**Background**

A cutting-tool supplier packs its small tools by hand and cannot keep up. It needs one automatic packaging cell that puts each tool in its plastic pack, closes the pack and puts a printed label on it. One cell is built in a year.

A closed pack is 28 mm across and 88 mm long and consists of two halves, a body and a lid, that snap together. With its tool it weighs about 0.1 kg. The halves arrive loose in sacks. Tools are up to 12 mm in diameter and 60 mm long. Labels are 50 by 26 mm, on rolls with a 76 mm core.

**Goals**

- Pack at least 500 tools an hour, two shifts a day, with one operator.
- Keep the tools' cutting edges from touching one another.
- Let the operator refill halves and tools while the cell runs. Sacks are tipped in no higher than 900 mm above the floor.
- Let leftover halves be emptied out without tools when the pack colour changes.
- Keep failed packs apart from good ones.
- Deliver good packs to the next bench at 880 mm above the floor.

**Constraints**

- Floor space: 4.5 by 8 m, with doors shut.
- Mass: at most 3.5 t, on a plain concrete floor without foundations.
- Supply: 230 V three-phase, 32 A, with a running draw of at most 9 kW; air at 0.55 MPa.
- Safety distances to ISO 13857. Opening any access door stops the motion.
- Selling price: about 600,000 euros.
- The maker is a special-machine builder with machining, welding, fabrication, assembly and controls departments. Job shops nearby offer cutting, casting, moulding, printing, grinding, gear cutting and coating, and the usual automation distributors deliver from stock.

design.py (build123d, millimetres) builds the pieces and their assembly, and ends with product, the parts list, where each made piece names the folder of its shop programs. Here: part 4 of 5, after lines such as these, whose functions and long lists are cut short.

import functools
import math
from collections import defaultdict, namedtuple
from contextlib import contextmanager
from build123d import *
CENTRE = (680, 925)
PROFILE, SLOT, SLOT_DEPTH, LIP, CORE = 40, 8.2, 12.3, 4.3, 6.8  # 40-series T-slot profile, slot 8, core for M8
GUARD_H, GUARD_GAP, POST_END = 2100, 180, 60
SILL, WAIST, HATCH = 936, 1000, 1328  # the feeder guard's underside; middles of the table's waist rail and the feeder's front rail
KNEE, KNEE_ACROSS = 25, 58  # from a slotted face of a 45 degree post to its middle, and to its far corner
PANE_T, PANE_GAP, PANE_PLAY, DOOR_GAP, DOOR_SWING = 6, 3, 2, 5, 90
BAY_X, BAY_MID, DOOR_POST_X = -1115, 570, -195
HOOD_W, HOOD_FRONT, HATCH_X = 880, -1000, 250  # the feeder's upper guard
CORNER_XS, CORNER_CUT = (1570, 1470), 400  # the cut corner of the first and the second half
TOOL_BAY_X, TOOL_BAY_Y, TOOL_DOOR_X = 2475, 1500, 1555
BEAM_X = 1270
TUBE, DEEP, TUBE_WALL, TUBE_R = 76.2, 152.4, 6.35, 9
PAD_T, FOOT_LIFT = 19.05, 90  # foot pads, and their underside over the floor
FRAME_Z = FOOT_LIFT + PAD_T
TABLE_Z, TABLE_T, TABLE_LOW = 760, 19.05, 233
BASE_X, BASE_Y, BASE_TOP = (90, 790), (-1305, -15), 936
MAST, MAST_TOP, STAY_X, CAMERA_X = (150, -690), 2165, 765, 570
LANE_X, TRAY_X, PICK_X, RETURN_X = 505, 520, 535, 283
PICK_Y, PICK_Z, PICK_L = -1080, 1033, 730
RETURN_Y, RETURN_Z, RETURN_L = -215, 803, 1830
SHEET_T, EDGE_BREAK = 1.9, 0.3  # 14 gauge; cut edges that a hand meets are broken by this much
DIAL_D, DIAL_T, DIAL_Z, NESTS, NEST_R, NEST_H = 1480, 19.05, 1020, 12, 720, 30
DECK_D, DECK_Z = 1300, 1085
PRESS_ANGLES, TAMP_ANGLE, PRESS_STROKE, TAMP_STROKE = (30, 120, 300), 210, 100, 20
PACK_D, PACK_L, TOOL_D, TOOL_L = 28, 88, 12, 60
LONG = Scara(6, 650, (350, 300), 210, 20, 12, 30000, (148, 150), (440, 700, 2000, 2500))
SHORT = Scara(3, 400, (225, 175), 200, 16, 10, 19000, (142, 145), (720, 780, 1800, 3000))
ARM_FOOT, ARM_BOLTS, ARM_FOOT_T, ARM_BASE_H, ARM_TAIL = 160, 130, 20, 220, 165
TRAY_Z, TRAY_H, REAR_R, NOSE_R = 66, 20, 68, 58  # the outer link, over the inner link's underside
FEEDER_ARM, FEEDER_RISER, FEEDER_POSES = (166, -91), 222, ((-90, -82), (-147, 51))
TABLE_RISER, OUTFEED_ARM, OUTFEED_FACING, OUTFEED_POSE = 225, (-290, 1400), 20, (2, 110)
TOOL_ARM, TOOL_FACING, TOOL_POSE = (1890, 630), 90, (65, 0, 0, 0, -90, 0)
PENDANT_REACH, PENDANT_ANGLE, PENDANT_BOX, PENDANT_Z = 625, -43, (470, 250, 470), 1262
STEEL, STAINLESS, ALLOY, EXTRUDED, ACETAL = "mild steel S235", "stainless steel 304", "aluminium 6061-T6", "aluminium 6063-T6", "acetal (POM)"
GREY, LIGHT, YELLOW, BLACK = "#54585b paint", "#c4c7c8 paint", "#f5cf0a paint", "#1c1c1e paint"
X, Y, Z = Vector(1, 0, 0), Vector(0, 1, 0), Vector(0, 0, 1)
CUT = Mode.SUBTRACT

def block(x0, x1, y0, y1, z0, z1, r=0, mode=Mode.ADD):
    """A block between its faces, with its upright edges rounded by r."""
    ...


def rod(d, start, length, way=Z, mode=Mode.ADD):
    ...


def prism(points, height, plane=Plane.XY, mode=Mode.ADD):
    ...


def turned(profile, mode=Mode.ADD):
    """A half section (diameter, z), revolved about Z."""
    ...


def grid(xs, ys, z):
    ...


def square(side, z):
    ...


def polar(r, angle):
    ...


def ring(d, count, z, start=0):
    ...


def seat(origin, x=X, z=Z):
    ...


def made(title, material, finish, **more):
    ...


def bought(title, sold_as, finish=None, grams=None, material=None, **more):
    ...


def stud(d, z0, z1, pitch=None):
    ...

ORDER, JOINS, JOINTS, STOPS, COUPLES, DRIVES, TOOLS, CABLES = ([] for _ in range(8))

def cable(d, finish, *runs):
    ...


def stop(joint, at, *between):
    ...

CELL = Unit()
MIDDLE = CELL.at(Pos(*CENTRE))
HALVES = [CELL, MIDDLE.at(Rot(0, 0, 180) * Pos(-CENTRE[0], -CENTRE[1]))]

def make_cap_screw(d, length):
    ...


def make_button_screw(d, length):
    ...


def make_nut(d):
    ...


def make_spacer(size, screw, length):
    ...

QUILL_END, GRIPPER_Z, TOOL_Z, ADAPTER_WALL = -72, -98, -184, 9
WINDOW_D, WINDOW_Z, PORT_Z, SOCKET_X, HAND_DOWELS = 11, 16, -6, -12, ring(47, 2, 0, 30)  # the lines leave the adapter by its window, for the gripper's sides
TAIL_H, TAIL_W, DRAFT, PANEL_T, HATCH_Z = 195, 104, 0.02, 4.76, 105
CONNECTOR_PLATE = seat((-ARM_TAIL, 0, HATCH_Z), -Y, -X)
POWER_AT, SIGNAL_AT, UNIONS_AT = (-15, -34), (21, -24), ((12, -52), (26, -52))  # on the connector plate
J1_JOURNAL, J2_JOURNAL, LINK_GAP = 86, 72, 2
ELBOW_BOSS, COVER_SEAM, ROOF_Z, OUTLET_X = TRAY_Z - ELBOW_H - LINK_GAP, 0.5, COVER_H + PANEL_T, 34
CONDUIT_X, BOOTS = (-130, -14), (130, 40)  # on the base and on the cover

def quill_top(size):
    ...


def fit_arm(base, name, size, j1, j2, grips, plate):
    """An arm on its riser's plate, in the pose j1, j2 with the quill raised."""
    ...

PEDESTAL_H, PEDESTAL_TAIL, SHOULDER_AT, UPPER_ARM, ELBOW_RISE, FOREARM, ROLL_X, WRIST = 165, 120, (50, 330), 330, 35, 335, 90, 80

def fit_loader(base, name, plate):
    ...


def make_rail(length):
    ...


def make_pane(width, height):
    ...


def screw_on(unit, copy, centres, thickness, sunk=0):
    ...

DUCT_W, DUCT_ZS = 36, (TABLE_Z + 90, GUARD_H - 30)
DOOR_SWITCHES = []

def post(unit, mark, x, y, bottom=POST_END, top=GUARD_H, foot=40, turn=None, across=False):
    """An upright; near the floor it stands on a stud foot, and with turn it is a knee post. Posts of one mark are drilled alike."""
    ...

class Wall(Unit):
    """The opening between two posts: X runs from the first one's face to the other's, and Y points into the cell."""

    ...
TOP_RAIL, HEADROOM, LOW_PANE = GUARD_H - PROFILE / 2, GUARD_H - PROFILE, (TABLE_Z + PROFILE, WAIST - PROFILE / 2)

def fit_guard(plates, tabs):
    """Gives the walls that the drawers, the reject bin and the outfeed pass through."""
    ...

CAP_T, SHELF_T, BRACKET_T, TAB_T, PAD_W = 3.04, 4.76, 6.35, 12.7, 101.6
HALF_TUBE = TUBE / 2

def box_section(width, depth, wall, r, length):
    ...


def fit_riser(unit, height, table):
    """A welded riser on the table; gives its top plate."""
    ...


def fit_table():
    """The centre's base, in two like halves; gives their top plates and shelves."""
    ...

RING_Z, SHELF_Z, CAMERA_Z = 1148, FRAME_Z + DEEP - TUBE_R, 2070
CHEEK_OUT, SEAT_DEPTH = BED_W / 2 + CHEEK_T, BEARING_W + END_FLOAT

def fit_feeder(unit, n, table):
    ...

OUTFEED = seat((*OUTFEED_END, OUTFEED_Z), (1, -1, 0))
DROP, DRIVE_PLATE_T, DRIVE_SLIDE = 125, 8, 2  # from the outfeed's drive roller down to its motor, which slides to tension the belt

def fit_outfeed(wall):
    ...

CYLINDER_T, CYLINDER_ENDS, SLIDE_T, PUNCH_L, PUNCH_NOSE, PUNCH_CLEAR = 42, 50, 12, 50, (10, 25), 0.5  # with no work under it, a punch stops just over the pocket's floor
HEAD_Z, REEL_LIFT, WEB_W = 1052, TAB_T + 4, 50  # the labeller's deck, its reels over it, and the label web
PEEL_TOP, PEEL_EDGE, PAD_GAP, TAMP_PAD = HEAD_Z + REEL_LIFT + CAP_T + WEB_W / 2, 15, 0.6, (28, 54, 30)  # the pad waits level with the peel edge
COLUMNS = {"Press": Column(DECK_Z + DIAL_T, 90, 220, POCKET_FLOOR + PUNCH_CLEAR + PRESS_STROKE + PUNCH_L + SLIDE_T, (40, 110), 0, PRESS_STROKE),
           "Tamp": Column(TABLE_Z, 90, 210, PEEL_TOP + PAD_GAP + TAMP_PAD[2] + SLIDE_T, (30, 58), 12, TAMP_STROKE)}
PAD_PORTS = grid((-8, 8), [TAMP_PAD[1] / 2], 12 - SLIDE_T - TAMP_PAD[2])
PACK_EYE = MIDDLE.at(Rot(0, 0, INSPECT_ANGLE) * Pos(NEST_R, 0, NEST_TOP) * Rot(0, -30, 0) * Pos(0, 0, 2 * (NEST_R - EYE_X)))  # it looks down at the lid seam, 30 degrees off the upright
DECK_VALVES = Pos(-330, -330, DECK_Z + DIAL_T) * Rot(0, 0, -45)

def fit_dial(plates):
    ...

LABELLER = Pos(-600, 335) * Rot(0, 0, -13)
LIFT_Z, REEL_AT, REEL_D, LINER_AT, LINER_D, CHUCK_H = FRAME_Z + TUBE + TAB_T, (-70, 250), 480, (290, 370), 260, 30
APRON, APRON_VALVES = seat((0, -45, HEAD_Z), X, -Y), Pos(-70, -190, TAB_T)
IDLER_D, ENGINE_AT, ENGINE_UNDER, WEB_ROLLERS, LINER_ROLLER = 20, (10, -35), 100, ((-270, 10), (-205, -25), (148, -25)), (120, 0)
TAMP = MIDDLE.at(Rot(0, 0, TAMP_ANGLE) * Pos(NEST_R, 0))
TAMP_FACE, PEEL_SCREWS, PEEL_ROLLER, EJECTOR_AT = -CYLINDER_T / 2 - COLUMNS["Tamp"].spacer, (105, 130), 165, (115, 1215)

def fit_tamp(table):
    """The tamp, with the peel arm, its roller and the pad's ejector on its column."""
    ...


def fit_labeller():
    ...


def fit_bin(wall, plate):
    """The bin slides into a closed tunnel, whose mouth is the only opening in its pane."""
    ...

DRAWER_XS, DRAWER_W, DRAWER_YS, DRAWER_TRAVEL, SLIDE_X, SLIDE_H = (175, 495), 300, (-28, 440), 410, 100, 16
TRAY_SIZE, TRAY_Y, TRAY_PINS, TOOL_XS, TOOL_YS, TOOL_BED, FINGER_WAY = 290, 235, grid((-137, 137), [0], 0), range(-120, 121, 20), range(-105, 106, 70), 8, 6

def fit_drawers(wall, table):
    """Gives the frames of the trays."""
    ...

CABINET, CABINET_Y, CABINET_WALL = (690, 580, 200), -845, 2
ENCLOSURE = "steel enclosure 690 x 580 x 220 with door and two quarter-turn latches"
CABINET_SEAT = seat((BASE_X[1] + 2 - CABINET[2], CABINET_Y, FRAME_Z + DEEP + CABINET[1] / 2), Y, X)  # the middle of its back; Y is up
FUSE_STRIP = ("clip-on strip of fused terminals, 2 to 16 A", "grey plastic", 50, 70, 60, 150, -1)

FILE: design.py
# What clips on the 35 mm top-hat rails (EN 60715): sold as, finish, width, height, depth, grams, rail, places along it
DEVICES = {
    "Breaker": ("clip-on circuit breaker 3 poles 230 V 32 A", "white plastic", 54, 85, 70, 380, 1, [-250]),
    "Control breaker": ("clip-on circuit breaker 2 poles 230 V 6 A", "white plastic", 36, 85, 70, 250, 1, [-200]),
    "Power supply": ("clip-on power supply 24 V 20 A with four fused outputs", "aluminium", 70, 125, 120, 1200, 1, [-135]),
    "Logic controller": ("clip-on programmable controller 24 V with 48 inputs and outputs", "black plastic", 180, 100, 90, 800, 1, [0]),
    "Safety relay": ("clip-on two-channel safety controller 24 V", "yellow plastic", 45, 100, 115, 300, 1, [120]),
    "Network switch": ("clip-on network switch 24 V, 16 ports", "#2456a6 plastic", 60, 110, 90, 450, 1, [180]),
    "Earth terminals": ("clip-on earth terminals, 16 ways", "green plastic", 60, 55, 60, 200, 1, [248]),
    "Contactor": ("clip-on safety contactor 32 A, 24 V coil", "grey plastic", 45, 85, 95, 420, -1, [-256, -208]),
    "Fused terminals": (*FUSE_STRIP, [-157]),
    "Drive fuses": (*FUSE_STRIP, [-105]),  # a second strip of fused terminals
    "Inverter": ("clip-on motor drive 230 V 0.75 kW with encoder input and brake output", "black plastic", 68, 130, 130, 900, -1, [-42, 29, 100, 171, 242]),
}
RAIL_Y, FAN_AT, DISCONNECT_AT, ENTRY = 130, (-220, -175), (20, 215), (-96, 224, 35, 105)
CABINET_SCREWS, EARTH_SCREW = (-255, 255), 200


@bought("Cabinet", ENCLOSURE, GREY, 13000, "steel")
def make_cabinet():
    (w, h, depth), t = (CABINET[0] / 2, CABINET[1] / 2, CABINET[2]), CABINET_WALL
    with BuildPart() as p:
        block(-w, w, -h, h, 0, depth, r=4)
        block(t - w, w - t, t - h, h - t, t, depth, r=2, mode=CUT)
        for at in grid((35 - w, w - 35), (35 - h, h - 35), t):
            rod(16, at, 16)
        block(w - 5, w + 5, *ENTRY, mode=CUT)
        for y in range(110, 231, 12):  # the fan's air leaves by these
            block(-w, t - w, y - 3, y + 3, 45, 155, mode=CUT)
    return p.part


@bought("Cable entry", "clip-in cable entry frame 320 x 70 with grommets and strain relief", "black plastic", 120, "PA6")
def make_cable_entry():  # its grommets are not drawn
    w, (y0, y1, z0, z1) = CABINET[0] / 2, ENTRY
    with BuildPart() as p:
        block(w, w + 8, y0 - 8, y1 + 8, z0 - 8, z1 + 8)
        block(w - 6, w, *ENTRY)
        block(w - 6, w + 8, y0 + 3, y1 - 3, z0 + 3, z1 - 3, mode=CUT)
    return p.part


@bought("Cabinet door", ENCLOSURE, "#63676a paint", 6500, "steel")
def make_cabinet_door():
    w, h, t = CABINET[0] / 2, CABINET[1] / 2, CABINET_WALL
    with BuildPart() as p:
        block(-w, w, -h, h, 0, 20, r=4)
        block(t - w, w - t, t - h, h - t, 0, 20 - t, r=2, mode=CUT)
        for y in (-210, 190):
            block(w - 55, w - 20, y - 20, y + 20, 20, 26, r=4)
            rod(12, (-w - 3, y - 30, 12), 60, Y)
        block(FAN_AT[0] - 60, FAN_AT[0] + 60, FAN_AT[1] - 70, FAN_AT[1] + 70, 0, 20, mode=CUT)
    return p.part


@bought("Filter fan", "clip-in filter fan 24 V 5 W", "white plastic", 420, "ABS")
def make_filter_fan():
    with BuildPart() as p:
        block(-75, 75, -85, 85, 0, 10, r=12)
        block(-60, 60, -70, 70, -25, 0)
        for y in range(-60, 61, 12):
            block(-55, 55, y - 3, y + 3, -25, 10, mode=CUT)
    return p.part


PANEL_HOLE = 7  # ISO 273 coarse for M6, since the cabinet's bosses stand far apart


@made("Back panel", "galvanised steel DX51D", "zinc steel")
def make_back_panel():
    with BuildPart() as p:
        block(20 - CABINET[0] / 2, CABINET[0] / 2 - 20, 20 - CABINET[1] / 2, CABINET[1] / 2 - 20, 0, CAP_T, r=5)
    return p.part


@bought("Top-hat rail", "top-hat rail 35 x 7.5 x 600 (EN 60715)", "zinc steel", 200, "steel")
def make_top_hat_rail():
    half = [(13.5, 0), (13.5, 6.5), (17.5, 6.5), (17.5, 7.5), (12.5, 7.5), (12.5, 1)]
    with BuildPart() as p:
        prism(half + [(-y, z) for y, z in reversed(half)], 600, Plane.YZ.offset(-300))
    return p.part


@bought("{}", lambda name: DEVICES[name][0], lambda name: DEVICES[name][1], lambda name: DEVICES[name][5], "PC")
def make_device(name):
    width, height, depth = DEVICES[name][2:5]
    with BuildPart() as p:
        block(-width / 2, width / 2, -height / 2, height / 2, 4, depth - 20)
        block(-width / 2, width / 2, 15 - height / 2, height / 2 - 15, depth - 20, depth)
        block(-width / 2, width / 2, -17.5, 17.5, 0, 7.5, mode=CUT)
    return p.part


SWITCHES = {"Disconnect": "lockable disconnect switch 3 poles 40 A for a 22.5 hole", "Emergency stop": "emergency stop switch with two contacts for a 22.5 hole"}
NECK = stud(22, 0, -25, 1.5)  # for the 22.5 panel hole of IEC 60947-5-1


@bought("Ring nut", "ring nut M22 for panel switches", "black plastic", 3, "PA6", threads=[{"male": False, "d": 22, "pitch": 1.5, "from": [0, 0, 0], "to": [0, 0, -7]}])
def make_ring_nut():
    with BuildPart() as p:
        turned([(22, -7), (29, -7), (29, 0), (22, 0)])
    return p.part


@bought("{} collar", SWITCHES.get, "yellow plastic", 30, "PA6", threads=NECK)
def make_switch_collar(kind):
    with BuildPart() as p:
        turned([(0, -25), (22, -25), (22, 0), (60, 0), (60, 3), (32, 5), (30, 14), (0, 14)])
    return p.part


def mushroom():
    turned([(0, 0), (22, 0), (22, 8), (40, 12), (40, 22), (30, 27), (0, 28)])


@bought("{} knob", SWITCHES.get, "red plastic", 20, "PA6")
def make_switch_knob(kind):
    with BuildPart() as p:
        mushroom()
        if kind == "Disconnect":
            block(-6, 6, -24, 24, 15, 38, r=3)
    return p.part


def fit_switch(unit, body, at, panel, wall, knob=None):
    unit.drill(panel, at, -Z, 22.5, wall)
    unit.put(body, Pos(*at))
    if knob:
        unit.put((knob, body[1]), Pos(*at) * Pos(0, 0, 14), None)
    unit.put(make_ring_nut, Pos(*at) * Pos(0, 0, -wall), -Z, 30)


def device_places(half, name):
    """Only the first cabinet has a fifth inverter."""
    return DEVICES[name][-1][:5 if half is HALVES[0] else 4]


def fit_cabinet(half, rails):
    unit, (w, h, depth), t = half.at(CABINET_SEAT), CABINET, CABINET_WALL
    with unit.aside("cabinet", Z, 260):
        box = unit.put(make_cabinet)
        unit.put(make_cable_entry, way=X, clamp=box)
    unit.screws(make_button_screw, 6, 12, [(x, t - h / 2, depth - 40) for x in (*CABINET_SCREWS, EARTH_SCREW)], Y, [(box, t)], rails[0], TUBE_WALL, travel=60)
    gap = BASE_TOP - TUBE - FRAME_Z - DEEP - h
    unit.put_all((make_spacer, 25, 6, gap), [seat((x, h / 2, depth - 40), X, Y) for x in CABINET_SCREWS])
    unit.screws(make_cap_screw, 6, 30, [(x, h / 2 - t, depth - 40) for x in CABINET_SCREWS], -Y, [(box, t), (None, gap)], rails[1], TUBE_WALL, travel=60)
    with unit.aside("back panel", Z, 260):
        panel, z = unit.put(make_back_panel, Pos(0, 0, t + 16)), t + 16 + CAP_T
        for row in (-1, 1):
            hat, points = unit.put(make_top_hat_rail, Pos(0, row * RAIL_Y, z)), grid((-290, 290), [row * RAIL_Y], z + 1)
            unit.screws(make_button_screw, 5, 10, points, Z, [(hat, 1), (panel, CAP_T)], None)
            unit.put_all((make_nut, 5), [seat((x, y, z - CAP_T), X, -Z) for x, y, _ in points], -Z, 10)
            for name, (*_, own, _) in DEVICES.items():
                if own == row:
                    unit.put_all((make_device, "Fused terminals" if name == "Drive fuses" else name), grid(device_places(half, name), [row * RAIL_Y], z), clamp=hat)
    corners = grid((35 - w / 2, w / 2 - 35), (35 - h / 2, h / 2 - 35), z)
    for p in corners:
        unit.drill(panel, p, -Z, PANEL_HOLE, CAP_T)
    unit.screws(make_button_screw, 6, 12, corners, Z, [(None, CAP_T)], box, travel=220)
    with unit.aside("cabinet door"):
        door = unit.put(make_cabinet_door, Pos(0, 0, depth))
        unit.put(make_filter_fan, Pos(*FAN_AT, depth + 20), clamp=door)
        fit_switch(unit, (make_switch_collar, "Disconnect"), (*DISCONNECT_AT, depth + 20), door, t, make_switch_knob)


@bought("Arm controller", "robot controller 230 V 2 kVA for up to six axes, supplied with its robot, with servo amplifiers, brake outputs, belt tracking and safe stop inputs", "#232426 paint", 9000, "steel")
def make_arm_controller():
    with BuildPart() as p:
        block(-185, 185, -130, 130, 0, 100, r=3)
        block(-120, 120, 130, 150, 0, 3, r=3)
        block(-120, 120, -150, -130, 0, 3, r=3)
        for x in (50, 135):
            rod(70, (x, -130, 52), 4, Y, CUT)
    return p.part


def fit_controller(unit, shelf, way):
    box = unit.put(make_arm_controller, way=way)
    unit.screws(make_button_screw, 4, 10, [(-100, -141, 3), (100, 141, 3)], Z, [(box, 3)], shelf, SHELF_T, travel=130)


@bought("Angle bracket", "angle bracket 36 x 36 for two M6 screws", "aluminium", 30, "aluminium")
def make_angle_bracket():
    with BuildPart() as p:
        prism([(0, 0), (-36, 0), (-36, 5), (-5, 5), (-5, 36), (0, 36)], 30, Plane.YZ.offset(-15))
    return p.part


def fit_angle(unit, way):
    """Screws a bracket's upright leg to a profile; the screw of the other goes at ANGLE_SCREW."""
    angle = unit.put(make_angle_bracket, way=way, travel=40)
    unit.slot_screws([(0, -5, 22)], -Y, Z, angle, 5)
    return angle


ANGLE_SCREW = [(0, -22, 5)]
RACK_XS, RACK_YS, RACK_TOP = (BASE_X[0] + 30, 532), (-640, -195), 420


def fit_rack(unit, base):
    """The profile shelf over a feeder's controller."""
    fit_controller(unit.at(Pos(322, sum(RACK_YS) / 2, SHELF_Z) * Rot(0, 0, -90)), base["shelf"], [Z * 30, -Y * 450])
    levels = (FRAME_Z + DEEP, SHELF_Z)
    with unit.aside("rack", [Z * 30, -X * 550]):
        legs = [[post(unit, mark, x, y, z, RACK_TOP) for y in RACK_YS] for mark, x, z in zip("UV", RACK_XS, levels)]
        for pair in (*legs, *zip(*legs)):
            Wall(*pair).rails(RACK_TOP - PROFILE / 2, top=RACK_TOP)
        lid = unit.put((make_pane, RACK_XS[1] - RACK_XS[0] - PROFILE, RACK_YS[1] - RACK_YS[0] + PROFILE), Pos(sum(RACK_XS) / 2, sum(RACK_YS) / 2, RACK_TOP))
        unit.slot_screws(grid([sum(RACK_XS) / 2], RACK_YS, RACK_TOP + PANE_T), Z, X, lid, PANE_T)
    for y, inward in zip(RACK_YS, (1, -1)):
        corner = unit.at(seat((RACK_XS[0], y + inward * PROFILE / 2, levels[0]), -X * inward))
        corner.screws(make_button_screw, 6, 12, ANGLE_SCREW, Z, [(fit_angle(corner, [-Y * 15, X * inward * 100]), 5)], base["sill"], TUBE_WALL)


# ---------------------------------------------------------------- Pendant, monitors, stops and lights

SWIVEL = "support arm swivel with friction brake, 600 N m tilting moment"
MONITOR = "panel computer 19 inch 24 V 60 W, VESA 100"
STOP_BOX = "emergency stop station with two contacts"
STACK = "LED stack light 24 V with foot"
TEACH = "robot teach pendant 24 V with its wall hook"
TOUCH = "clamp-on touch panel 10 inch 24 V 20 W"  # its clamps behind the panel are not drawn
ARM_SECTION, ARM_WALL, SWIVEL_H, PENDANT_SWING, STOP_R = (76.2, 50.8), 3.175, 24, (-90, 60), 95  # its stops keep the pendant off the guard
SPIGOT_ROOM = 0.5  # a spigot lies against the tube's screwed wall, and this far from the other three
SPIGOT_IN = ARM_WALL + SPIGOT_ROOM


@made("Swivel plate", ALLOY, "aluminium")
def make_swivel_plate():
    with BuildPart() as p:
        prism([(-170, -22, 8), (-55, -145, 20), (125, -145, 20), (150, -10, 20), (136, 104, 8), (104, 136, 8), (-10, 22), (-170, 22, 8)], TAB_T)
    return p.part


@bought("Swivel base", SWIVEL, LIGHT, 500, "aluminium")
def make_swivel_base():
    with BuildPart() as p:
        turned([(30, 0), (124, 0), (124, 8), (84, 8), (84, SWIVEL_H - 6), (60.06, SWIVEL_H - 6), (60.06, 12), (70.06, 12), (70.06, 4), (30, 4)])
    return p.part


@bought("Swivel head", SWIVEL, LIGHT, 350, "steel")
def make_swivel_head():
    with BuildPart() as p:
        turned([(30, 4), (70, 4), (70, 12), (60, 12), (60, SWIVEL_H - 5.9), (84, SWIVEL_H - 5.9), (84, SWIVEL_H), (30, SWIVEL_H)])
        block(-40, 40, -ARM_SECTION[1] / 2, ARM_SECTION[1] / 2, SWIVEL_H, SWIVEL_H + ARM_SECTION[0], r=6)
        block(40, 110, SPIGOT_IN - ARM_SECTION[1] / 2, ARM_SECTION[1] / 2 - ARM_WALL, SWIVEL_H + SPIGOT_IN, SWIVEL_H + ARM_SECTION[0] - SPIGOT_IN)
    return p.part


@made("Pendant tube {}", EXTRUDED, LIGHT)
def make_pendant_tube(length):
    with BuildPart() as p:
        box_section(*ARM_SECTION, ARM_WALL, 0, length)
    return p.part


def spigot(z0, z1):
    block(SPIGOT_IN - ARM_SECTION[0] / 2, ARM_SECTION[0] / 2 - SPIGOT_IN, SPIGOT_IN - ARM_SECTION[1] / 2, ARM_SECTION[1] / 2 - ARM_WALL, z0, z1)


@bought("Pendant elbow", "support arm elbow 90 degrees", "#7c8085 paint", 1300, "aluminium")
def make_pendant_elbow():
    a, b = (s / 2 for s in ARM_SECTION)
    with BuildPart() as p:
        prism([(-40, -40), (42, -40), (42, 42, 55), (-40, 42)], 2 * b + 4, Plane.XZ.offset(-b - 2))
        block(-110, -40, SPIGOT_IN - b, b - ARM_WALL, SPIGOT_IN - a, a - SPIGOT_IN)
        spigot(-110, -40)
    return p.part


@bought("Pendant housing", "operator housing 470 x 470 x 250 with arm coupling", LIGHT, 7500, "aluminium")
def make_pendant_housing():
    w, d, h = PENDANT_BOX[0] / 2, PENDANT_BOX[1] / 2, PENDANT_BOX[2]
    with BuildPart() as coupling:
        rod(130, (0, 0, h), 40)
        spigot(h + 40, h + 110)
    with BuildPart() as p:
        block(-w, w, -d, d, 0, h, r=10)
        block(3 - w, w - 3, 12 - d, d - 3, 3, h - 6, r=7, mode=CUT)
        block(55 - w, w - 55, -d, 0, 35, h - 35, mode=CUT)
        rod(30, (-w, 0, h - 45), 6, -X)
        add(coupling.part, rotation=(0, 0, PENDANT_ANGLE))
        rod(14, (*polar(45, PENDANT_ANGLE + 90), h - 6), 46, mode=CUT)
    return p.part


@bought("Pendant corner", "operator housing 470 x 470 x 250 with arm coupling", "#4a4e55 plastic", 6, "PA6")
def make_pendant_corner():
    with BuildPart() as p:
        block(-15, 15, -17, 17, 0, 5, r=5)
    return p.part


TOUCH_AT, TOUCH_SIZE, BUTTON_XS, BUTTON_Y = (-10, 35), (290, 215), (-118, -73, -28, 17, 95), -140


@made("Pendant front", "aluminium 5052-H32", "aluminium")
def make_pendant_front():
    (x, y), (w, h) = TOUCH_AT, (s / 2 - 10 for s in TOUCH_SIZE)
    with BuildPart() as p:
        block(38 - PENDANT_BOX[0] / 2, PENDANT_BOX[0] / 2 - 38, 8 - PENDANT_BOX[2] / 2, PENDANT_BOX[2] / 2 - 8, 0, CAP_T, r=4)
        block(x - w, x + w, y - h, y + h, 0, CAP_T, r=2, mode=CUT)
    return p.part


@bought("Touch panel", TOUCH, "#3a3f46 plastic", 1500, "PC")
def make_touch_panel():
    w, h = (s / 2 for s in TOUCH_SIZE)
    with BuildPart() as p:
        block(-w, w, -h, h, 0, 7, r=6)
        block(10 - w, w - 10, 10 - h, h - 10, -40, 0, r=2)
    return p.part


@bought("Touch screen", TOUCH, "#55798a plastic", 80, "glass")
def make_touch_screen():
    with BuildPart() as p:
        block(-110, 110, -76, 80, 0, 1)
    return p.part


@bought("Push button {}", "{} push button 24 V for a 22.5 hole", "{} plastic", 20, "PA6", threads=NECK)
def make_push_button(colour):
    with BuildPart() as p:
        turned([(0, -25), (22, -25), (22, 0), (30, 0), (29, 10), (23, 10), (23, 14), (0, 15)])
    return p.part


PENDANT = Pos(CORNER_XS[0] + 55, -75, GUARD_H + TAB_T) * Rot(0, 0, PENDANT_ANGLE)
PENDANT_SEAT = Pos(PENDANT_REACH, 0, PENDANT_Z - GUARD_H - TAB_T) * Rot(0, 0, -PENDANT_ANGLE)
PENDANT_FACE = seat((0, -PENDANT_BOX[1] / 2, PENDANT_BOX[2] / 2), X, -Y)


def fit_pendant():
    corner = CELL.at(Pos(CORNER_XS[0], 0, GUARD_H))
    plate = corner.put(make_swivel_plate)
    corner.slot_screws([(*polar(s, a), TAB_T) for a in (180, 45) for s in (90, 150)], Z, None, plate, TAB_T)
    corner.screws(make_cap_screw, 8, 25, grid((0, -KNEE - PROFILE / 2), [0], TAB_T), Z, [(plate, TAB_T)], None)  # into the two posts' tapped cores
    fixed, (high, wide) = CELL.at(PENDANT), ARM_SECTION
    arm = fixed.joint("pendant", "hinge", (0, 0, 10), Z, range=list(PENDANT_SWING))
    joint, z, box_z = JOINTS[-1], SWIVEL_H + high / 2, PENDANT_SEAT.position.Z
    swivel = joint["holds_by"] = [fixed.put(make_swivel_base), arm.put(make_swivel_head, way=None)]
    fixed.screws(make_cap_screw, 8, 25, ring(104, 4, 8, 45), Z, [(swivel[0], 8)], plate, TAB_T, travel=120)
    boom = arm.put((make_pendant_tube, PENDANT_REACH - 80), seat((40, 0, z), Z, X), X, 90)
    elbow = arm.put(make_pendant_elbow, Pos(PENDANT_REACH, 0, z), X, 90)
    foot = box_z + PENDANT_BOX[2] + 40
    drop = arm.put((make_pendant_tube, z - 40 - foot), Pos(PENDANT_REACH, 0, foot), -Z, 90)
    box = arm.at(PENDANT_SEAT)
    with box.aside("pendant", -Z, 90):
        housing, face = box.put(make_pendant_housing), box.at(PENDANT_FACE)
        for p in grid((-214, 214), (-217, 217), 0):
            face.put(make_pendant_corner, Pos(*p), None)
        with face.aside("pendant front", Z, 60):
            front = face.put(make_pendant_front)
            bezel = face.put(make_touch_panel, Pos(*TOUCH_AT, CAP_T), clamp=front)
            face.put(make_touch_screen, Pos(*TOUCH_AT, CAP_T + 7), None, glue=bezel)
            for x, colour in zip(BUTTON_XS, ("blue", "black", "green", "red")):
                fit_switch(face, (make_push_button, colour), (x, BUTTON_Y, CAP_T), front, CAP_T)
            fit_switch(face, (make_switch_collar, "Emergency stop"), (BUTTON_XS[-1], BUTTON_Y, CAP_T), front, CAP_T, make_switch_knob)
        face.screws(make_button_screw, 4, 10, grid((-170, 170), (-215, 215), CAP_T), Z, [(front, CAP_T)], housing, 12)
    for copy, into, points in ((boom, swivel[1], [(55, z), (75, z)]), (boom, elbow, [(PENDANT_REACH - s, z) for s in (55, 95)]),
                               (drop, elbow, [(PENDANT_REACH, z - s) for s in (55, 95)]), (drop, housing, [(PENDANT_REACH, foot + s) for s in (15, 55)])):
        arm.screws(make_button_screw, 8, 20, [(x, wide / 2, level) for x, level in points], Y, [(copy, ARM_WALL)], into)
    for end in PENDANT_SWING:
        at = polar(STOP_R, end + math.copysign(math.degrees(math.asin((wide + 25.4) / 2 / STOP_R)), end))
        stop(arm, end, boom, fixed.put((make_spacer, 25, 6, 42), Pos(*at)))
        fixed.screws(make_cap_screw, 6, 50, [(*at, 42)], Z, [(None, 42)], plate, TAB_T)


@bought("Monitor", MONITOR, "#4b4c4a paint", 4800, "aluminium")
def make_monitor():
    with BuildPart() as p:
        block(-218, 218, -142, 142, 35, 60, r=10)
        block(-160, 160, -105, 105, 0, 35, r=14)
    return p.part


@bought("Monitor screen", MONITOR, "#dfe6fa plastic", 220, "glass")
def make_monitor_screen():
    with BuildPart() as p:
        block(-192, 192, -118, 122, 0, 1)
    return p.part


MONITOR_OUT, STRIP_L = 86, 760


@bought("Monitor arm {}", "monitor arm for 40 profile, VESA 100", "aluminium", 700, "aluminium")
def make_monitor_arm(x):
    y = MONITOR_OUT
    with BuildPart() as p:
        block(-19, 19, -10, 0, -85, 85, r=3)
        prism([(-14, -10), (14, -10), (14, -22), (x + 14, -22, 12), (x + 14, 6 - y), (x - 14, 6 - y), (x - 14, -46), (-14, -46, 12)], 36, Plane.XY.offset(-18))
        block(x - 60, x + 60, -y, 6 - y, -60, 60)
    return p.part


def fit_monitor(unit, aside=130):
    face, arm = unit.at(seat((aside, -MONITOR_OUT, 0), X, -Y)), unit.put((make_monitor_arm, aside), way=-Y)
    screw_on(unit, arm, 144, 10)
    case = face.put(make_monitor)
    face.put(make_monitor_screen, Pos(0, 0, 60), None, glue=case)
    face.screws(make_cap_screw, 4, 14, square(100, -6), -Z, [(arm, 6)], case)  # VESA 100


@bought("Stop box", STOP_BOX, "#b9b9b4 plastic", 160, "PC")
def make_stop_box():
    with BuildPart() as p:
        block(-36, 36, -62, 0, -36, 36, r=3)
        block(-12, 12, -4, 0, -56, 56)
    return p.part

@bought("Stop box lid", STOP_BOX, "yellow plastic", 70, "PC")
def make_stop_box_lid():
    with BuildPart() as p:
        block(-36, 36, -36, 36, 0, 34, r=6)
    return p.part


@bought("Stop box button", STOP_BOX, "red plastic", 20, "PA6")
def make_stop_box_button():
    with BuildPart() as p:
        mushroom()
    return p.part


def fit_stop_box(unit):
    box = unit.put(make_stop_box, way=-Y)
    unit.put(make_stop_box_lid, seat((0, -62, 0), X, -Y), None)
    unit.put(make_stop_box_button, seat((0, -96, 0), X, -Y), None)
    screw_on(unit, box, 94, 4)


@bought("Stack light pole", STACK, "black plastic", 260, "PC")
def make_stack_light_pole():
    with BuildPart() as p:
        turned([(0, 0), (40, 0), (40, 15), (22, 25), (22, 270), (52, 285), (52, 325), (0, 325)])
        block(-42, 42, -16, 16, 0, 4, r=8)
    return p.part


@bought("Stack light {}", STACK, "{} plastic", 50, "PC")
def make_stack_light_tier(colour):
    with BuildPart() as p:
        turned([(0, 0), (50, 0), (54, 2), (54, 36), (50, 38), (0, 38)])
    return p.part


@bought("Strip light", "LED strip light 760, 24 V 22 W", "white plastic", 700, "PC")
def make_strip_light():
    with BuildPart() as p:
        prism([(-22, 0), (-22, -42, 16), (22, -42, 16), (22, 0)], STRIP_L, Plane.XY.offset(-STRIP_L / 2))
        block(-15, 15, -3, 0, -STRIP_L / 2 - 22, STRIP_L / 2 + 22)
    return p.part


def fit_strip_light(unit, way):
    screw_on(unit, unit.put(make_strip_light, way=way), STRIP_L + 22, 3)


@bought("Teach pendant", TEACH, "#232426 plastic", 950, "PC")
def make_teach_pendant():
    half = [(100, -10, 15), (100, -160, 15), (76, -190, 15), (76, -350, 20)]
    with BuildPart() as p:
        prism(half + [(-x, y, r) for x, y, r in reversed(half)], 55)
        block(-78, 54, -150, -40, 52, 55, r=3, mode=CUT)
        block(-40, 40, -20, 12, 0, 4, r=4)
    return p.part


@bought("Teach keypad", TEACH, "#c9cfd6 plastic", 40, "PC")
def make_teach_keypad():
    with BuildPart() as p:
        block(-66, 66, -76, 76, 0, 2, r=6)
        with Locations((0, 0, 2)), GridLocations(20, 20, 6, 7):
            Box(15, 15, 2)
    return p.part


@bought("Teach stop", TEACH, "red plastic", 10, "PA6")
def make_teach_stop():
    with BuildPart() as p:
        turned([(0, 0), (18, 0), (18, 6), (30, 9), (30, 17), (0, 20)])
    return p.part


STOP_Z, MONITOR_Z, TEACH_Y = 1215, 1487, -240


def fit_fittings():
    h = PROFILE / 2
    for half in HALVES:
        with half.aside("roof beam"):
            half.put((make_rail, 2 * CENTRE[1] - PROFILE), seat((BEAM_X, h, TOP_RAIL), X, Y))
            fit_strip_light(half.at(seat((BEAM_X, CENTRE[1], HEADROOM), -X, Y)), -Y)
        for y, inward in ((h, 1), (2 * CENTRE[1] - h, -1)):
            corner = half.at(seat((BEAM_X - h, y, TOP_RAIL), -Z * inward, -X))
            corner.slot_screws(ANGLE_SCREW, Z, Y, fit_angle(corner, -Y), 5)
        fit_strip_light(half.at(seat((HOOD_W / 2, 0, HEADROOM), Y, X)), [-Y * 20, X * 90, Z * 100, Y * 200])
        fit_stop_box(half.at(seat((-h, HOOD_FRONT, STOP_Z), -Y)))
    light = CELL.at(seat((BEAM_X, CENTRE[1] - 35, GUARD_H), Y))
    pole = light.put(make_stack_light_pole)
    for k, colour in enumerate(("white", "orange", "red", "black")):
        light.put((make_stack_light_tier, colour), Pos(0, 0, 325 + 38 * k), None)
    light.slot_screws(grid((-33, 33), [0], 4), Z, X, pole, 4)
    fit_stop_box(CELL.at(seat((BAY_X - h, 0, STOP_Z), -Y)))
    fit_stop_box(CELL.at(seat((TOOL_BAY_X + h, TOOL_BAY_Y, STOP_Z), Y)))
    fit_monitor(CELL.at(Pos(0, HOOD_FRONT - h, MONITOR_Z)))
    fit_monitor(HALVES[1].at(seat((-h, HOOD_FRONT, MONITOR_Z), -Y)))
    fit_monitor(CELL.at(seat((TOOL_DOOR_X, 2 * CENTRE[1] + h, 1780), X, -Z)), 45)
    hook = HALVES[1].at(seat((HOOD_W + h, TEACH_Y, SILL + h), Y, X))
    pendant = hook.put(make_teach_pendant)
    hook.put(make_teach_keypad, Pos(0, -262, 55), None)
    hook.put(make_teach_stop, Pos(76, -30, 55), None)
    hook.slot_screws(grid((-28, 28), [0], 4), Z, X, pendant, 4)
    fit_pendant()


# ---------------------------------------------------------------- Cables and air lines

BLACK_LEAD, YELLOW_LEAD, GREEN_LEAD, EARTH_WIRE, AIR_LINE = "black rubber", "yellow plastic", "#1f7a55 plastic", "#8db52a plastic", "#4aa3d8 plastic"
MONITOR_LEAD = PROFILE / 2 + MONITOR_OUT + 17
ENTRIES = defaultdict(int)
ARCH_AT, ARCH_RISE = 0.58, 50  # the crown of a straight arm's conduit: its share of the way from the base, and its height over the cover's boot


def conduit_bow(first, span):
    """Every arm of a size has the same conduit, cut for the straight arm; the nearer its boots stand in plan, the further it bows out sideways."""
    step = ARM_BASE_H + LINK_GAP + TRAY_Z + ROOF_Z + BOOTS[1] - TAIL_H - BOOTS[0]
    length = lambda span, bow: math.hypot(ARCH_AT * span, step + ARCH_RISE, bow) + math.hypot((1 - ARCH_AT) * span, ARCH_RISE, bow)
    return next(bow for bow in range(0, 400, 5) if length(span, bow) >= length(first - sum(CONDUIT_X), 0))


def hand_lines(hand):
    """The gripper's two air lines and the lead of its jaw switches: the side, size, finish and last stretch of each."""
    z = GRIPPER_Z + PORT_Z
    return [(side, 4, AIR_LINE, hand.via((0, side * 46, z + 12, -Z), (0, side * 30, z, -Y * side))) for side in (-1, 1)] + [(0, 3, BLACK_LEAD, hand.via((SOCKET_X / 2, 56, z + 12, -Z), (SOCKET_X, 44, z, -Y)))]


def wire_arm(base, inner, outer, quill, size):
    """The maker's conduit, which holds the arm's harness with two air lines and the tool's signals; from its outlets on, the gripper's lines."""
    (first, second), (tail, crown), roof, top = size.links, CONDUIT_X, ROOF_Z, quill_top(size)
    start, end = base.point((tail, 0, 0)), outer.point((crown, 0, roof + BOOTS[1]))
    span = Vector(end.X - start.X, end.Y - start.Y)
    aside = span.normalized().cross(Z) * conduit_bow(first, span.length)
    arch = end - span * (1 - ARCH_AT) + Z * ARCH_RISE + (aside if aside.dot(outer.way(X)) > 0 else -aside)
    cable(22, BLACK_LEAD, base.via((tail, 0, TAIL_H + 8, Z), (tail, 0, TAIL_H + BOOTS[0] + 5, Z)), [(inner.body, arch, span.normalized())],
          outer.via((crown, 0, roof + BOOTS[1], -Z), (crown, 0, roof + 8, -Z)))
    for side, d, finish, last in hand_lines(quill):
        y, over, bore = 14 * side, 6 if side else 26, (1 if side else -3, 2.4 * side)
        cable(d, finish, outer.via((OUTLET_X, y, roof + over, Z), (OUTLET_X, y, roof + 40, Z), (second - 55, y / 2, top + 75, X)),
              quill.via((*bore, top + 5, -Z), (*bore, QUILL_END, -Z), (bore[0], 14 * (side or 1), GRIPPER_Z + WINDOW_Z - 2, Y * (side or 1))), last)


def wire_loader(forearm, hand):
    for side, d, finish, last in hand_lines(hand):
        cable(d, finish, forearm.via((185, 14 * side, 52 if side else 68, Z), (FOREARM - 75, 35 * side, 120, X), (FOREARM, 78 * (side or 1), 10, -Z)), hand.via((0, 52 * (side or 1), QUILL_END + 20, -Z)), last)


def into_cabinet(half, device, which=0):
    """The last stretch of a cable: through the entry frame, along the lane between the rails, to a device's terminals."""
    k, (*_, height, depth, _, row, places) = ENTRIES[half], DEVICES[device]
    ENTRIES[half] += 1
    y, z, end = -54 + 12 * (k % 10), 46 + 12 * (k // 10), CABINET[0] / 2
    return half.at(CABINET_SEAT).via((end + 40, y, z, -X), (min(places[which] + 50, end - 20), y, z, -X), (places[which], row * (RAIL_Y - height / 2), min(z, depth - 5), Y * row))


def to_disconnect(half):
    x, y = DISCONNECT_AT
    return half.at(CABINET_SEAT).via((CABINET[0] / 2 + 40, y - 8, 80, -X), (x + 150, y - 8, 90, -X), (x + 4, y, CABINET[2] - 5, Z))


# The panel's own wires: from a device to those that it feeds or commands. The drives' power goes through both contactors, one after the other; the controllers' stays on.
POWER_CHAIN = ("Breaker", "Contactor", "Drive fuses")
PANEL_WIRES = (("Breaker", "black plastic", ("Control breaker", "Fused terminals")), ("Control breaker", "black plastic", ("Power supply",)), ("Drive fuses", "black plastic", ("Inverter",)),
               ("Power supply", "blue plastic", ("Logic controller", "Safety relay", "Network switch")), ("Safety relay", YELLOW_LEAD, ("Contactor", "Logic controller")),
               ("Network switch", GREEN_LEAD, ("Logic controller", "Inverter")), ("Earth terminals", EARTH_WIRE, ("Power supply", "Inverter")))


def wire_panel(half):
    unit, (_, high, door) = half.at(CABINET_SEAT), (*CABINET[:2], CABINET[2] - 5)
    terminals = lambda name: [(x, DEVICES[name][6] * (RAIL_Y - DEVICES[name][3] / 2), DEVICES[name][6]) for x in device_places(half, name)]
    chain = [t for name in POWER_CHAIN for t in terminals(name)]
    looms = [("black plastic", zip(chain, chain[1:]))] + [(finish, [(terminals(source)[0], t) for load in loads for t in terminals(load)]) for source, finish, loads in PANEL_WIRES]
    for k, (finish, wires) in enumerate(looms):
        lane, z = 9 * k - 32, 28 + 1.5 * k
        for (x0, y0, row0), (x1, y1, row1) in wires:
            side = math.copysign(1, x1 - x0)
            run = [(x0 + 25 * side, lane, z, X * side), (x1 - 25 * side, lane, z, X * side)] * (abs(x1 - x0) > 70)
            cable(5, finish, unit.via((x0, y0, z, -Y * row0), *run, (x1, y1, z, Y * row1)))
    (x, y, _), = terminals("Earth terminals")
    for lug in ((EARTH_SCREW, 5 - high / 2, CABINET[2] - 40, -Y), (-300, 0, CABINET[2] + 18, Z)):  # to the cabinet with the feeder's base, and to the door
        cable(5, EARTH_WIRE, unit.via((x, y, 50, -Y), (x - 20, 0, 165), lug))
    (x, y, _), (u, v, _) = terminals("Breaker")[0], terminals("Power supply")[0]
    cable(10, BLACK_LEAD, unit.via((DISCONNECT_AT[0] - 6, DISCONNECT_AT[1], door, -Z), (-120, 240, 110, -X), (x, 2 * RAIL_Y - y, 50, -Y)))
    cable(4, "blue plastic", unit.via((FAN_AT[0] + 57.5, FAN_AT[1], door, -Z), (u, FAN_AT[1] + 40, door - 25, Y), (u, -50, door - 25, Y), (u, v, 100, Y)))


def backward(run):
    return [(body, p, way and -way) for body, p, way in reversed(run)]


def under_table(half, k):
    """From under the table, between its rails and the feeder's, toward the cabinet."""
    return half.via((600 + 12 * k, 160, 560, -Y), (600 + 12 * k, -130, 560, -Y))


def on_rails(half, *corners):
    """Along the guard's top rails, through these corners of the plan."""
    corners, points = [Vector(*c, GUARD_H + 10) for c in corners], []
    for a, b in zip(corners, corners[1:]):
        way = (b - a).normalized()
        points += [(*(a + way * 50), way), (*(b - way * 30), way)]
    return half.via(*points)


def from_roof(half, k):
    """From the guard's top, down the duct beside the feeder and into its base."""
    x, y = HOOD_W + PROFILE - 12 + 8 * (k % 4), PROFILE / 2 + 7 + 8.5 * (k // 4)
    return half.via((x, y, GUARD_H - 10, -Z), (x, y, DUCT_ZS[0], -Z), (870, y, 785 + 8 * (k % 4), -X), (x - 98, y - 45, 740, -Z), (800, -150 - 4 * k, 620))


def wire_feeder(half, n):
    h, top = PROFILE / 2, GUARD_H + 6
    cable(9, BLACK_LEAD, half.via((293, -1602, 1096, -X), (225, -1600, 1000, -Z), (150, -1520, 880, Y), (140, -1360, 800), (200, -1330, 720), (320, -1200, 700, Y), (520, -400, 640)), into_cabinet(half, "Inverter", 0))
    cable(8, BLACK_LEAD, half.via((495, -330, 741, X), (570, -330, 680)), into_cabinet(half, "Inverter", 1))
    cable(8, BLACK_LEAD, half.via((683, -1195, 971, -X), (640, -1190, 915, -Z), (570, -1160, 865, -X), (520, -1060, 790, Y), (540, -420, 700)), into_cabinet(half, "Inverter", 2))
    cable(7, BLACK_LEAD, half.via((565, -1340, 1010, X), (625, -1350, 920, -Z), (600, -1400, 820, -Z)))
    cable(12, BLACK_LEAD, half.via((585, -1400, 650, -Z), (585, -1350, 430, Y), (560, -1220, 470, Y), (540, -420, 540)), into_cabinet(half, "Drive fuses"))
    cable(6, YELLOW_LEAD, half.via((-50, HOOD_FRONT, STOP_Z - 36, -Z), (-h - 4, HOOD_FRONT, 1080, -Z), (-h - 4, HOOD_FRONT + 45, SILL + h, Y), (-h - 4, -260, SILL + h, Y), (-h - 4, -215, SILL - 25, -Z),
                                   (60, -215, 835, X), (140, -230, 740, -Z), (200, -300, 470), (540, -330, 470, X)), into_cabinet(half, "Safety relay"))
    cable(6, BLACK_LEAD, half.via((CAMERA_X - 22, MAST[1], CAMERA_Z, -X), (MAST[0] + 90, MAST[1], 2100, -X), (MAST[0] + 43, MAST[1] + 33, 2020, -Z), (MAST[0] + 43, MAST[1] + 33, 1020, -Z),
                                  (300, -640, 930, X), (430, -620, 850, -Z), (520, -400, 600)), into_cabinet(half, "Network switch"))
    cable(5, BLACK_LEAD, half.via((CAMERA_X - 170, -600, RING_Z + 9, -X), (365, -600, 1060, -Z), (440, -580, 850, -Z), (530, -400, 580)), into_cabinet(half, "Logic controller"))
    x, y = RETURN_X + CHEEK_OUT + 8, RETURN_Y - RETURN_L + 118
    cable(4, BLACK_LEAD, half.via((x, y, RETURN_Z + 35, Y), (x - 10, y + 60, RETURN_Z - 10, Y), (x - 10, -1250, RETURN_Z - 30, Y), (430, -1100, 720), (525, -400, 620)), into_cabinet(half, "Logic controller"))
    cable(5, BLACK_LEAD, half.via((PICK_X + CHEEK_OUT + 24, PICK_Y + PICK_L, PICK_Z, X), (695, -290, 960, -Z), (695, -290, 780, -Z), (560, -330, 380, -Z), (452, -345, SHELF_Z + 50, -X)))
    screen = (130, HOOD_FRONT - MONITOR_LEAD) if n == 1 else (-MONITOR_LEAD, HOOD_FRONT - 130)
    cable(8, BLACK_LEAD, half.via((*screen, MONITOR_Z - 105, -Z), (0, HOOD_FRONT - 26, 1250, -Z), (0, HOOD_FRONT - 26, 920, -Z), (130, -1050, 730, X), (420, -900, 660), (510, -400, 560)), into_cabinet(half, "Network switch"))
    cable(5, BLACK_LEAD, half.via((585, -1380, 650, -Z), (597, -1350, 440, Y), (572, -1220, 470, Y), (552, -420, 540)), into_cabinet(half, "Logic controller"))
    for k, (d, finish, device) in enumerate(((9, BLACK_LEAD, "Fused terminals"), (5, YELLOW_LEAD, "Safety relay"), (5, GREEN_LEAD, "Network switch"))):  # the arms' controllers
        cable(d, finish, half.via((795, 300 + 15 * k, 315, -X), (700 - 10 * k, 260, 480)), under_table(half, -k), into_cabinet(half, device))
        if (n, device) != (1, "Network switch"):
            cable(d, finish, half.via((452, -420 + 15 * k, SHELF_Z + 50, X), (600, -400 + 12 * k, 330), (640, -380 + 12 * k, 460, Z)), into_cabinet(half, device))
    cable(5, EARTH_WIRE, half.via((HOOD_W, -PROFILE, SILL - PAD_T - 8, -Z), (830, -130, 800), (720, -280, 680)), into_cabinet(half, "Earth terminals"))
    cable(5, EARTH_WIRE, half.via((880, 159, TABLE_LOW + 35, Z), (800, 140, 330, -X), (680, 230, 480)), under_table(half, -3), into_cabinet(half, "Earth terminals"))
    cable(5, BLACK_LEAD, half.via(((HOOD_W + STRIP_L) / 2, 0, HEADROOM - 20, X), (848, 40, HEADROOM - 10, Y), (885, 40, GUARD_H + 10, X)), from_roof(half, 0), into_cabinet(half, "Power supply"))
    cable(5, BLACK_LEAD, half.via((BEAM_X, CENTRE[1] - STRIP_L / 2, HEADROOM - 20, -Y), (BEAM_X - 40, 400, HEADROOM), (BEAM_X - 70, 60, top + 4), (980, 10, top + 4, -X)), from_roof(half, 1), into_cabinet(half, "Power supply"))


def wire_cell(arms, trays):
    one, two = HALVES
    h, top = PROFILE / 2, GUARD_H + 5
    for n, half in enumerate(HALVES, 1):
        wire_panel(half)
        wire_feeder(half, n)

    # Supply and network lines on the floor
    cable(20, BLACK_LEAD, one.via((1950, -2150, 10), (1800, -1600, 10), (1800, -700, 10), (1500, -250, 10, -X), (1000, -250, 120), (820, -250, 400, -X), (700, -300, 620, Z)), to_disconnect(one))
    unit = CELL.at(LABELLER)
    cable(18, "#a8443c plastic", one.via((1890, -2150, 9), (1750, -1600, 9), (1750, -700, 9), (1450, -150, 9), (1390, 130, 9), (1150, 260, 9, -X), (-100, 130, 9, -X)),
          unit.via((150, -130, 200, Z), (130, -110, 800, Z), (5, -85, HEAD_Z - 95, -X)))
    cable(6, GREEN_LEAD, one.via((1050, -2350, 3), (250, -2000, 3), (60, -1350, 3), (130, -700, 3), (-60, -190, 3), (-950, -110, 3, -X), (-1000, 150, 3), (-500, 120, 3, X), (500, 200, 30), (700, 640, 280, Z), (660, 400, 540, -Y)),
          under_table(one, 1), into_cabinet(one, "Network switch"))
    cable(14, BLACK_LEAD, backward(under_table(one, 2) + into_cabinet(one, "Breaker")), under_table(two, 2), to_disconnect(two))
    cable(6, YELLOW_LEAD, backward(under_table(one, 3) + into_cabinet(one, "Safety relay")), under_table(two, 1), into_cabinet(two, "Safety relay"))
    coil = lambda x, y: [(x + u, y + 1.5 * v, 4 + k, Vector(-v, 1.5 * u)) for k in range(13) for u, v in [polar(150 - 3 * k, 90 * k)]]
    cable(6, GREEN_LEAD, backward(into_cabinet(two, "Network switch")), two.via((720, -340, 440), (815, -330, 260, -Z), (790, -400, 40), (560, -700, 3), (300, -1300, 3, -Y), (370, -1780, 3, -Y), (530, -2010, 3, X)), two.via(*coil(530, -1780)),
          two.via((845, -1400, 3), (855, -1015, 3), (1145, -490, 3), (1580, -60, 3), (1970, 380, 3), (2000, 700, 3), (1990, 1000, 3)), one.via((-100, 560, 3, X), (560, 680, 60), (680, 660, 280, Z), (640, 400, 540, -Y)), under_table(one, -4), into_cabinet(one, "Network switch"))
    cable(7, YELLOW_LEAD, one.via((192, -330, SHELF_Z + 50, -X), (70, -330, 250, -Z), (150, -600, 20)), one.via(*coil(330, -430)), one.via((760, -280, 40, X), (815, -280, 260, Z), (720, -320, 440)), into_cabinet(one, "Network switch"))
    cable(8, BLACK_LEAD, two.via((HOOD_W + h + 27, TEACH_Y - 50, SILL + h - 350, -Z), (920, -420, 250, -Z), (1020, -380, 4, X), (1080, -200, 4, Y), (900, -180, 4, -X), (815, -260, 240, Z), (700, -260, 330, -X), (452, -260, SHELF_Z + 50, -X)))

    # Stop circuit: the bays' buttons, the drawer locks and the door switches
    starts = [one.via((TOOL_BAY_X + 50, TOOL_BAY_Y, STOP_Z - 36, -Z), (TOOL_BAY_X + h + 4, TOOL_BAY_Y, 1080, -Z), (TOOL_BAY_X + h + 4, TOOL_BAY_Y, 200, -Z), (TOOL_BAY_X, TOOL_BAY_Y - 70, 100, -X), (2100, 1000, 30), (1950, 720, 420, -X))]
    starts += [CELL.at(tray.place).via((0, DRAWER_YS[1] + 38 - TRAY_Y, 0, Y), (145, DRAWER_YS[1] + 56 - TRAY_Y, -10, X)) + one.via((2015, 800 + 200 * k, 800, -Z), (1950, 740 + 20 * k, 480, -X)) for k, tray in enumerate(trays)]
    for k, start in enumerate(starts):
        cable(5, YELLOW_LEAD, start, one.via((1400, 720 + 10 * k, 480, -X), (800, 500 + 10 * k, 540)), under_table(one, -7 - k), into_cabinet(one, "Safety relay"))
    cable(6, YELLOW_LEAD, one.via((BAY_X - 50, 0, STOP_Z + 36, Z), (BAY_X - h - 4, 0, 1350, Z), (BAY_X - h - 4, 0, GUARD_H - 15, Z), (BAY_X + 10, -10, top, X), (760, -10, top, X)), from_roof(one, 2), into_cabinet(one, "Safety relay"))
    lanes = defaultdict(lambda: 3)
    for switch in DOOR_SWITCHES:
        half = HALVES[switch.place.position.Y > CENTRE[1]]
        x, y, _ = (half.place.inverse() * switch.place * Pos(0, -h - 12)).position
        turn_x = BAY_X if half is one else 2 * CENTRE[0] - TOOL_DOOR_X
        corners = [(x, -150)] if y < -h else [(turn_x, y)] * (x < turn_x - h) + [(turn_x, 0)] * (y > h) + [(HOOD_W + (70 if x > HOOD_W else -20), 0)]
        cable(5, BLACK_LEAD, switch.via((0, 0, 0, Z)), on_rails(half, (x, y), *corners), from_roof(half, lanes[half]), into_cabinet(half, "Safety relay"))
        lanes[half] += 1

    # Stack light, pendant and rear monitor
    cable(5, BLACK_LEAD, one.via((BEAM_X, CENTRE[1] - 55, top + 6, -Y), (BEAM_X, 60, top, -Y), (1150, 10, top, -X)), from_roof(one, lanes[one]), into_cabinet(one, "Logic controller"))
    boom, z = CELL.at(PENDANT, "pendant"), SWIVEL_H + 38
    face, lid, plug = boom.at(PENDANT_SEAT * PENDANT_FACE), PENDANT_SEAT.position.Z + PENDANT_BOX[2], CAP_T - 40
    for x in BUTTON_XS:
        cable(3, "blue plastic", face.via((x, BUTTON_Y, CAP_T - 25, -Z), (x / 2, BUTTON_Y / 2, -85), (*TOUCH_AT, plug, Z)))
    cable(9, BLACK_LEAD, face.via((*TOUCH_AT, plug, -Z)), boom.via((PENDANT_REACH, 45, lid - 20, Z), (PENDANT_REACH, 45, lid + 45, Z), (PENDANT_REACH, 36, z - 50, Z), (PENDANT_REACH - 60, 36, z, -X), (-40, 36, z, -X)),
          one.via((1150, -10, top + 4, -X)), from_roof(one, lanes[one] + 2), into_cabinet(one, "Safety relay"))
    cable(8, BLACK_LEAD, one.via((TOOL_DOOR_X + 100, 2 * CENTRE[1] + MONITOR_LEAD, 1885, Z), (TOOL_DOOR_X, 2 * CENTRE[1] + 30, top + 10, -X)), two.via((100, 0, top, X), (760, 0, top, X)), from_roof(two, lanes[two] + 1), into_cabinet(two, "Network switch"))

    # The maker's power and signal cables from each controller to its arm, and its gripper's two air lines from the labeller's valves
    bank = unit.at(APRON * APRON_VALVES)
    from_bank = lambda k, side: bank.via((50 - 20 * k, 14 * side, 60, Z)) + unit.via((40, -150 - 3 * side, 740 - 12 * k), (170, -70 - 3 * side, 650 - 12 * k))
    in_feeder = (452, -300, SHELF_Z + 50), [(560, -200, 520), (130, -300, 700), (55, -330, 860, Z), (70, -370, 1120, Z)]
    to_outfeed = (1165, 330, 315), [(1500, 680, 420, X), (1925, 560, 640, Z), (1925, 560, 900, Z)]
    to_loader = (1165, 330, 315), [(1500, 680, 420, X), (1710, 965, 640, Z), (1710, 965, 740, Z), (1710, 890, 810, -Y), (1740, 500, 810, -Y), (1860, 420, 940, Z)]
    for k, (arm, half, ((x, y, z), run)) in enumerate(zip(arms, (one, two, two, one), (in_feeder, in_feeder, to_outfeed, to_loader))):
        rear = arm.base.at(CONNECTOR_PLATE if arm.size else Pos(ARM_TAIL - PEDESTAL_TAIL, 0) * CONNECTOR_PLATE)
        port = lambda at, out: rear.via((*at, PANEL_T + out if arm.size else 0, -Z))
        for d, shift, end in ((14, 0, port(POWER_AT, 52)), (10, 14, port(SIGNAL_AT, 40))):
            cable(d, BLACK_LEAD, half.via((x, y + 1.5 * shift, z, X)), half.at(Pos(shift, -shift)).via(*[(580, -260, 360)] * (k < 2), *run), end)
        for side, at in zip((-1, 1), UNIONS_AT):
            cable(4, AIR_LINE, from_bank(k + 1, side), one.via((0, 440 + 12 * k + 3 * side, 540, X), (400, 440 + 12 * k + 3 * side, 540, X)), under_table(half, side / 2 - 6) * (k < 2),
                  half.at(Pos(8 * side, 8 * side)).via(*run), port(at, 6))

    # The dial, the outfeed and the labeller
    cable(12, BLACK_LEAD, MIDDLE.via((260, -410, TABLE_Z + 110, -Y)), one.via((700, 60, 790, -Y), (660, -130, 740, -Y)), into_cabinet(one, "Inverter", 3))
    cable(8, BLACK_LEAD, CELL.at(OUTFEED).via((115, 60, 62 - DROP, -Y), (190, 0, -90, X), (1000, 0, -70, X)), two.via((1540, -30, 640, -Z), (1400, 300, 560), (800, 300, 560, -X)), under_table(two, 3), into_cabinet(two, "Inverter", 3))
    for k, (d, finish, start, *device) in enumerate(((8, BLACK_LEAD, (175, 105, HEAD_Z + 150, X), "Drive fuses"), (5, GREEN_LEAD, (175, 90, HEAD_Z + 150, X), "Network switch"),
                                                     (8, BLACK_LEAD, (LINER_AT[0] - 115, LINER_AT[1] + 62, HEAD_Z - 71, -Z), "Inverter", 4), (8, BLACK_LEAD, (5, -67, HEAD_Z - 190, X), "Logic controller"),
                                                     (5, YELLOW_LEAD, (5, -75, HEAD_Z - 110, X), "Safety relay"), (5, EARTH_WIRE, (238, 40, LIFT_Z + 23, Z), "Earth terminals"))):
        cable(d, finish, unit.via(start, *[(285, 30 - 15 * k, HEAD_Z + 90, -Z)] * (start[2] > HEAD_Z), (290, start[1] - 40, 800 - 30 * k)), one.via((0, 330 + 15 * k, 540, X), (520, 300 + 15 * k, 550, X)), under_table(one, 4 + k), into_cabinet(one, *device))
    cable(16, BLACK_LEAD, unit.via((-200, -50, HEAD_Z - 260, -Z), (-215, -40, 480, -Z), (-40, -40, 320, X), (100, 70, 600, Z)))
    r = IDLER_D / 2 + 0.6  # the label web and its liner are drawn as their middle lines
    wrap = lambda at, radius, angles, sense: unit.via(*[(at[0] + u, at[1] + v, PEEL_TOP, Vector(-v, u) * sense) for angle in angles for u, v in [polar(radius, angle)]])
    cable(1, "white plastic", wrap(REEL_AT, REEL_D / 2 - 15, [186], 1), *(wrap(at, r, angles, 1) for at, angles in zip(WEB_ROLLERS, ((186, 242), (242, 270), (270, 313)))),
          TAMP.via((PEEL_ROLLER, 0, PEEL_TOP + 0.6, -X), (PEEL_EDGE, 0, PEEL_TOP + 0.6, -X)))
    cable(1, "white plastic", TAMP.via((PEEL_EDGE, 0, PEEL_TOP - SHEET_T - 0.6, X), (PEEL_ROLLER, 0, PEEL_TOP - IDLER_D - 0.6, X)), wrap(LINER_ROLLER, r, (308, 235, 160), -1), wrap(LINER_AT, 38.5, [160], -1))

    # Air: from the air unit to both valve banks, and from them to the cylinders, each with the lead of its switches
    outlet, valves = unit.via((-75, -85, HEAD_Z - 95, -X), (-185, -85, HEAD_Z - 140, -Z)), MIDDLE.at(DECK_VALVES)
    z, low = (c.z + c.stroke + CYLINDER_ENDS for c in COLUMNS.values())
    cable(8, AIR_LINE, outlet, bank.via((-75, -20, 9, X)))
    for finish, side, rest in ((BLACK_LEAD, 1, one.via((680, 600, 560, -Y)) + under_table(one, -5) + into_cabinet(one, "Logic controller")),
                               (AIR_LINE, -1, one.via((200, 420, 560, -X)) + unit.via((200, -70, 700)) + bank.via((75, -20, 9, -X)))):
        cable(8, finish, valves.via((20 * side, 42, 9, Y)), MIDDLE.via((10 * side, 0, DECK_Z + 10, -Z), (10 * side, 0, TABLE_Z - 80, -Z)), rest)
    cable(6, BLACK_LEAD, PACK_EYE.via((-22, 0, 0, -X)), MIDDLE.via((-250, 0, DECK_Z + 60, X), (0, 25, DECK_Z + 10, -Z), (0, 25, TABLE_Z - 80, -Z)), one.via((690, 600, 560, -Y)), under_table(one, -10), into_cabinet(one, "Network switch"))
    (x, level), y = EJECTOR_AT, TAMP_FACE + 7
    cable(4, AIR_LINE, from_bank(5, 1), TAMP.via((325, 60, 900, Z), (240, 45, level - 60), (x + 28, y, level, -X)))
    for u, v, w in PAD_PORTS:
        cable(4, AIR_LINE, TAMP.via((x - 28, y, level - u / 2, -X), (62, 20, level - u / 2 - 10, Y), (u + 20, 70, level - 60, -Z)), TAMP.at(Pos(0, 0, COLUMNS["Tamp"].z), "tamp").via((u, v + 10, w, -Y)))
    for side in (-1, 0, 1):
        x, d, finish = 12 * side, *((6, AIR_LINE) if side else (4, BLACK_LEAD))
        tamp = TAMP.via((300 + x, 60, 900, Z), (220 + x, 50, low + 20), (70, x / 2, low + 100 - x, -X), (x, 0, low, -Z))
        cable(d, finish, from_bank(0, side) if side else bank.via((75, 20, 9, X)) + from_bank(-1, 0)[2:], tamp)
        for k, angle in enumerate(PRESS_ANGLES):
            press = MIDDLE.at(Rot(0, 0, angle)).via((NEST_R + x, 0, z, Z), (NEST_R - 70, x / 2, z + 100 + x, -X), (NEST_R - 170, x / 2, z - 40, -Z), (NEST_R - 290, x / 2, DECK_Z + 50, -X))
            cable(d, finish, press, MIDDLE.via((-150 + x, -150 - x, DECK_Z + 150)), valves.via((40 * k - 50, 14 * side, 60, -Z) if side else (40 * k - 40, 42, 9, -Y)))


# ---------------------------------------------------------------- The cell, in its order of assembly

PLATES, TABLE_SHELVES = fit_table()
for half, shelf in zip(HALVES, TABLE_SHELVES):
    fit_controller(half.at(Pos(980, 300, TABLE_LOW + HALF_TUBE - TUBE_R)), shelf, [Z * 30, -Y * 500])
fit_dial(PLATES)
fit_tamp(PLATES[0])
BASES = [fit_feeder(half, n, plate) for n, half, plate in zip((1, 2), HALVES, PLATES)]
for half, base in zip(HALVES, BASES):
    fit_rack(half, base)
    fit_cabinet(half, base["cabinet"])
ARMS = [fit_arm(half.at(seat((*FEEDER_ARM, BASE_TOP + FEEDER_RISER), Y)), f"feeder arm {n}", LONG, *pose, PACK_D, base["arm"]) for n, half, base, pose in zip((1, 2), HALVES, BASES, FEEDER_POSES)]
OUTFEED_FOOT, LOADER_FOOT = (CELL.at(Pos(*at, TABLE_Z) * Rot(0, 0, facing)) for at, facing in ((OUTFEED_ARM, OUTFEED_FACING), (TOOL_ARM, TOOL_FACING)))
ARMS.append(fit_arm(OUTFEED_FOOT.at(Pos(0, 0, TABLE_RISER)), "outfeed arm", SHORT, *OUTFEED_POSE, PACK_D, fit_riser(OUTFEED_FOOT, TABLE_RISER, PLATES[1])))
ARMS.append(fit_loader(LOADER_FOOT.at(Pos(0, 0, TABLE_RISER)), "tool arm", fit_riser(LOADER_FOOT, TABLE_RISER, PLATES[0])))
fit_labeller()
DRAWER_WALL, BIN_WALL, OUTFEED_WALL = fit_guard(PLATES, [base["tabs"] for base in BASES])
TRAYS = fit_drawers(DRAWER_WALL, PLATES[0])
fit_bin(BIN_WALL, PLATES[1])
fit_fittings()
fit_outfeed(OUTFEED_WALL)


# ---------------------------------------------------------------- One cycle

PICK_AT, TIP_CLEAR, TOOL_TIP, HOVER = -430, 0.5, 3, 50  # where the feeder arms pick; finger tips over what a pack or a tool lies on; the loader's approach
HIGH_GRIP = 10  # the outfeed arm's tips over a pack's underside: its stroke then reaches from above the packs on the dial down to the belt
